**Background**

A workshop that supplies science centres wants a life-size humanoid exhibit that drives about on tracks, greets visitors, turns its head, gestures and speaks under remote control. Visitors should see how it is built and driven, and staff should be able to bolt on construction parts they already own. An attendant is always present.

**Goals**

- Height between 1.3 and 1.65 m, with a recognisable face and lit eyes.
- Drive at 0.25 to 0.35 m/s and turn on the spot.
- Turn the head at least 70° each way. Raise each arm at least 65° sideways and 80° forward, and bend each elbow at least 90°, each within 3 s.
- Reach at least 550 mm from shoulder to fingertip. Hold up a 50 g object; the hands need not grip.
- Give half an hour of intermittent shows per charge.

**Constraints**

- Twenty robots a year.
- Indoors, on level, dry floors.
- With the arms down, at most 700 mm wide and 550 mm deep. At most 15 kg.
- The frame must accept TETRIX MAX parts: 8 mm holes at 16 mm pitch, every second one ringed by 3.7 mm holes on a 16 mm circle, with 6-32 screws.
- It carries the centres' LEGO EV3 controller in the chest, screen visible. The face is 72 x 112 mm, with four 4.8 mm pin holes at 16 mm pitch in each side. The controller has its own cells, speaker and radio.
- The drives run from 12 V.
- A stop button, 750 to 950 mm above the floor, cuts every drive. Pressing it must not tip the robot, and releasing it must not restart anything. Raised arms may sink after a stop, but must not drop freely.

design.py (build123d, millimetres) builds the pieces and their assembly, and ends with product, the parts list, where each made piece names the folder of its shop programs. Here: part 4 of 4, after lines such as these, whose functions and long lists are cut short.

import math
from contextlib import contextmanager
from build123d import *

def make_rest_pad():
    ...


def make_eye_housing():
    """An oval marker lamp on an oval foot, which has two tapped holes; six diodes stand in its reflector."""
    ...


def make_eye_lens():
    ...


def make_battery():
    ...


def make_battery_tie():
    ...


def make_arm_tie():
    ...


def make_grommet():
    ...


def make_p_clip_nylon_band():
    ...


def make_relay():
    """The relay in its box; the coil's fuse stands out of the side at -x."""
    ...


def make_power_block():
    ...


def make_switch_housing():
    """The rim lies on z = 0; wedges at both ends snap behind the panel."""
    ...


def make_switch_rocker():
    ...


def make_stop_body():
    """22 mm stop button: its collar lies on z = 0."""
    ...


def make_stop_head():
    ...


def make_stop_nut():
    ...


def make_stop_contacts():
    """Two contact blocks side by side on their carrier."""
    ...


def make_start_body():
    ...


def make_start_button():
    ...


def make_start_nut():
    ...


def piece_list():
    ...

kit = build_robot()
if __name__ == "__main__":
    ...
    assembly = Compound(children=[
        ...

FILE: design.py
        *kit.copies("Eye housing", make_eye_housing()),  # Eye housing
        *kit.copies("Eye lens", make_eye_lens()),  # Eye lens
        *kit.copies("Battery", make_battery()),  # Battery
        *kit.copies("Relay", make_relay()),  # Relay
        *kit.copies("Power block", make_power_block()),  # Power block
        *kit.copies("Battery tie", make_battery_tie()),  # Battery tie
        *kit.copies("Arm tie", make_arm_tie()),  # Arm tie
        *kit.copies("Cable clip", make_p_clip_nylon_band()),  # Cable clip
        *kit.copies("Grommet", make_grommet()),  # Grommet
        *kit.copies("Rest pad", make_rest_pad()),  # Rest pad
        *kit.copies("Switch housing", make_switch_housing()),  # Switch housing
        *kit.copies("Switch rocker", make_switch_rocker()),  # Switch rocker
        *kit.copies("Stop button body", make_stop_body()),  # Stop button body
        *kit.copies("Stop button head", make_stop_head()),  # Stop button head
        *kit.copies("Stop button nut", make_stop_nut()),  # Stop button nut
        *kit.copies("Stop button contacts", make_stop_contacts()),  # Stop button contacts
        *kit.copies("Start button body", make_start_body()),  # Start button body
        *kit.copies("Start button key", make_start_button()),  # Start button key
        *kit.copies("Start button nut", make_start_nut()),  # Start button nut
    ])

    tracks = [drive["joint"] for drive in kit.drives if drive["joint"].endswith("track")]
    product = {
        "name": "Mr. Robot, tracked humanoid exhibit",
        "yearly": 20,
        "pieces": piece_list(),
        "bodies": kit.bodies,
        "joins": kit.joins,
        "joints": kit.joints,
        "stops": kit.stops,
        "couples": kit.couples,
        "drives": kit.drives,
        "tools": kit.tools,
        "rolls": {"along": [0, -1, 0], "wheels": kit.wheels, "driven_by": kit.wheels[0][0]},
        # Rails
        #   12 V, 20 A fused: the NiMH pack, through the relay to the power block, on 1.3 mm2 red and black wire.
        #   12 V, 0.15 A, 1 A fused: the relay's coil, in series with the main switch, the stop button and the start button, which the relay's
        #     second contact bridges. Switch or stop cuts every drive, and only the start button brings the power back.
        #     The fallen relay ties the drives' rail to minus: a motor that is turned then feeds that short through the diodes of its bridge
        #     and converter, so that a raised arm sinks at about 100 degrees a second onto its padded post, and the tracks brake.
        #   6 V, three times 8 A: the servo board's converters. With every servo stalled each shoulder draws 6.7 A, and the elbows with the neck 5.7 A.
        #   5 V (servo board: 3.3 V), 0.1 A: each board's own regulator, for its logic.  7.4 V: the controller's own pack.
        # Loads
        #   Four track motors, 4.6 A at stall: a bridge of 35 A MOSFETs each, with dead time, a shunt and a 2 A resettable fuse, on the motor board
        #     of their leg, by a red and black pair down the shin.
        #     The board reads each motor's current and the pack's volts; it ramps the speed, and cuts a motor that takes over 2.5 A for half a second.
        #   Nine servos, at stall 2.1 A (swing 2.5 A, neck 1.5 A), with their potentiometers: a 3 A JR socket each on the servo board, by the
        #     servo's own 300 mm lead and a JR extension lead with a locking clip (elbows 600 mm, the others 300). Each has its own channel,
        #     on which the rear lift servo is trimmed to the front one. The board starts with no pulses, so nothing jumps when the power returns.
        #   Two eyes, 25 mA each: the servo board's switch and 0.2 A resettable fuse, by a two-core lead each.
        #   The pack is charged in place: the harness's plug comes out of its socket, and the charger's goes in.
        #   Three boards: an input port of the controller each, by a black I2C lead.
        #   The stop button's second contact: the controller's fourth input, by a black pair; it ends the program.
        "cables": kit.cables,
        "order": kit.order,
        "show": [
            {"move": {**dict.fromkeys(tracks, 500), "neck": 45}, "seconds": 1.5},
            {"move": {"left swing": 70, "left elbow": 80, "right lift": 60, "neck": -35}, "seconds": 1.7},
            {"move": {"left swing": 0, "left elbow": 0, "left lift": 60, "right lift": 0, "right swing": 70, "right elbow": 80, "neck": 45}, "seconds": 1.7},
            {"move": {**dict.fromkeys(tracks, 0), "left lift": 0, "right swing": 0, "right elbow": 0, "neck": 0}, "seconds": 1.7},
        ],
        "spec": {"grams": 11500, "volts": 12},
    }
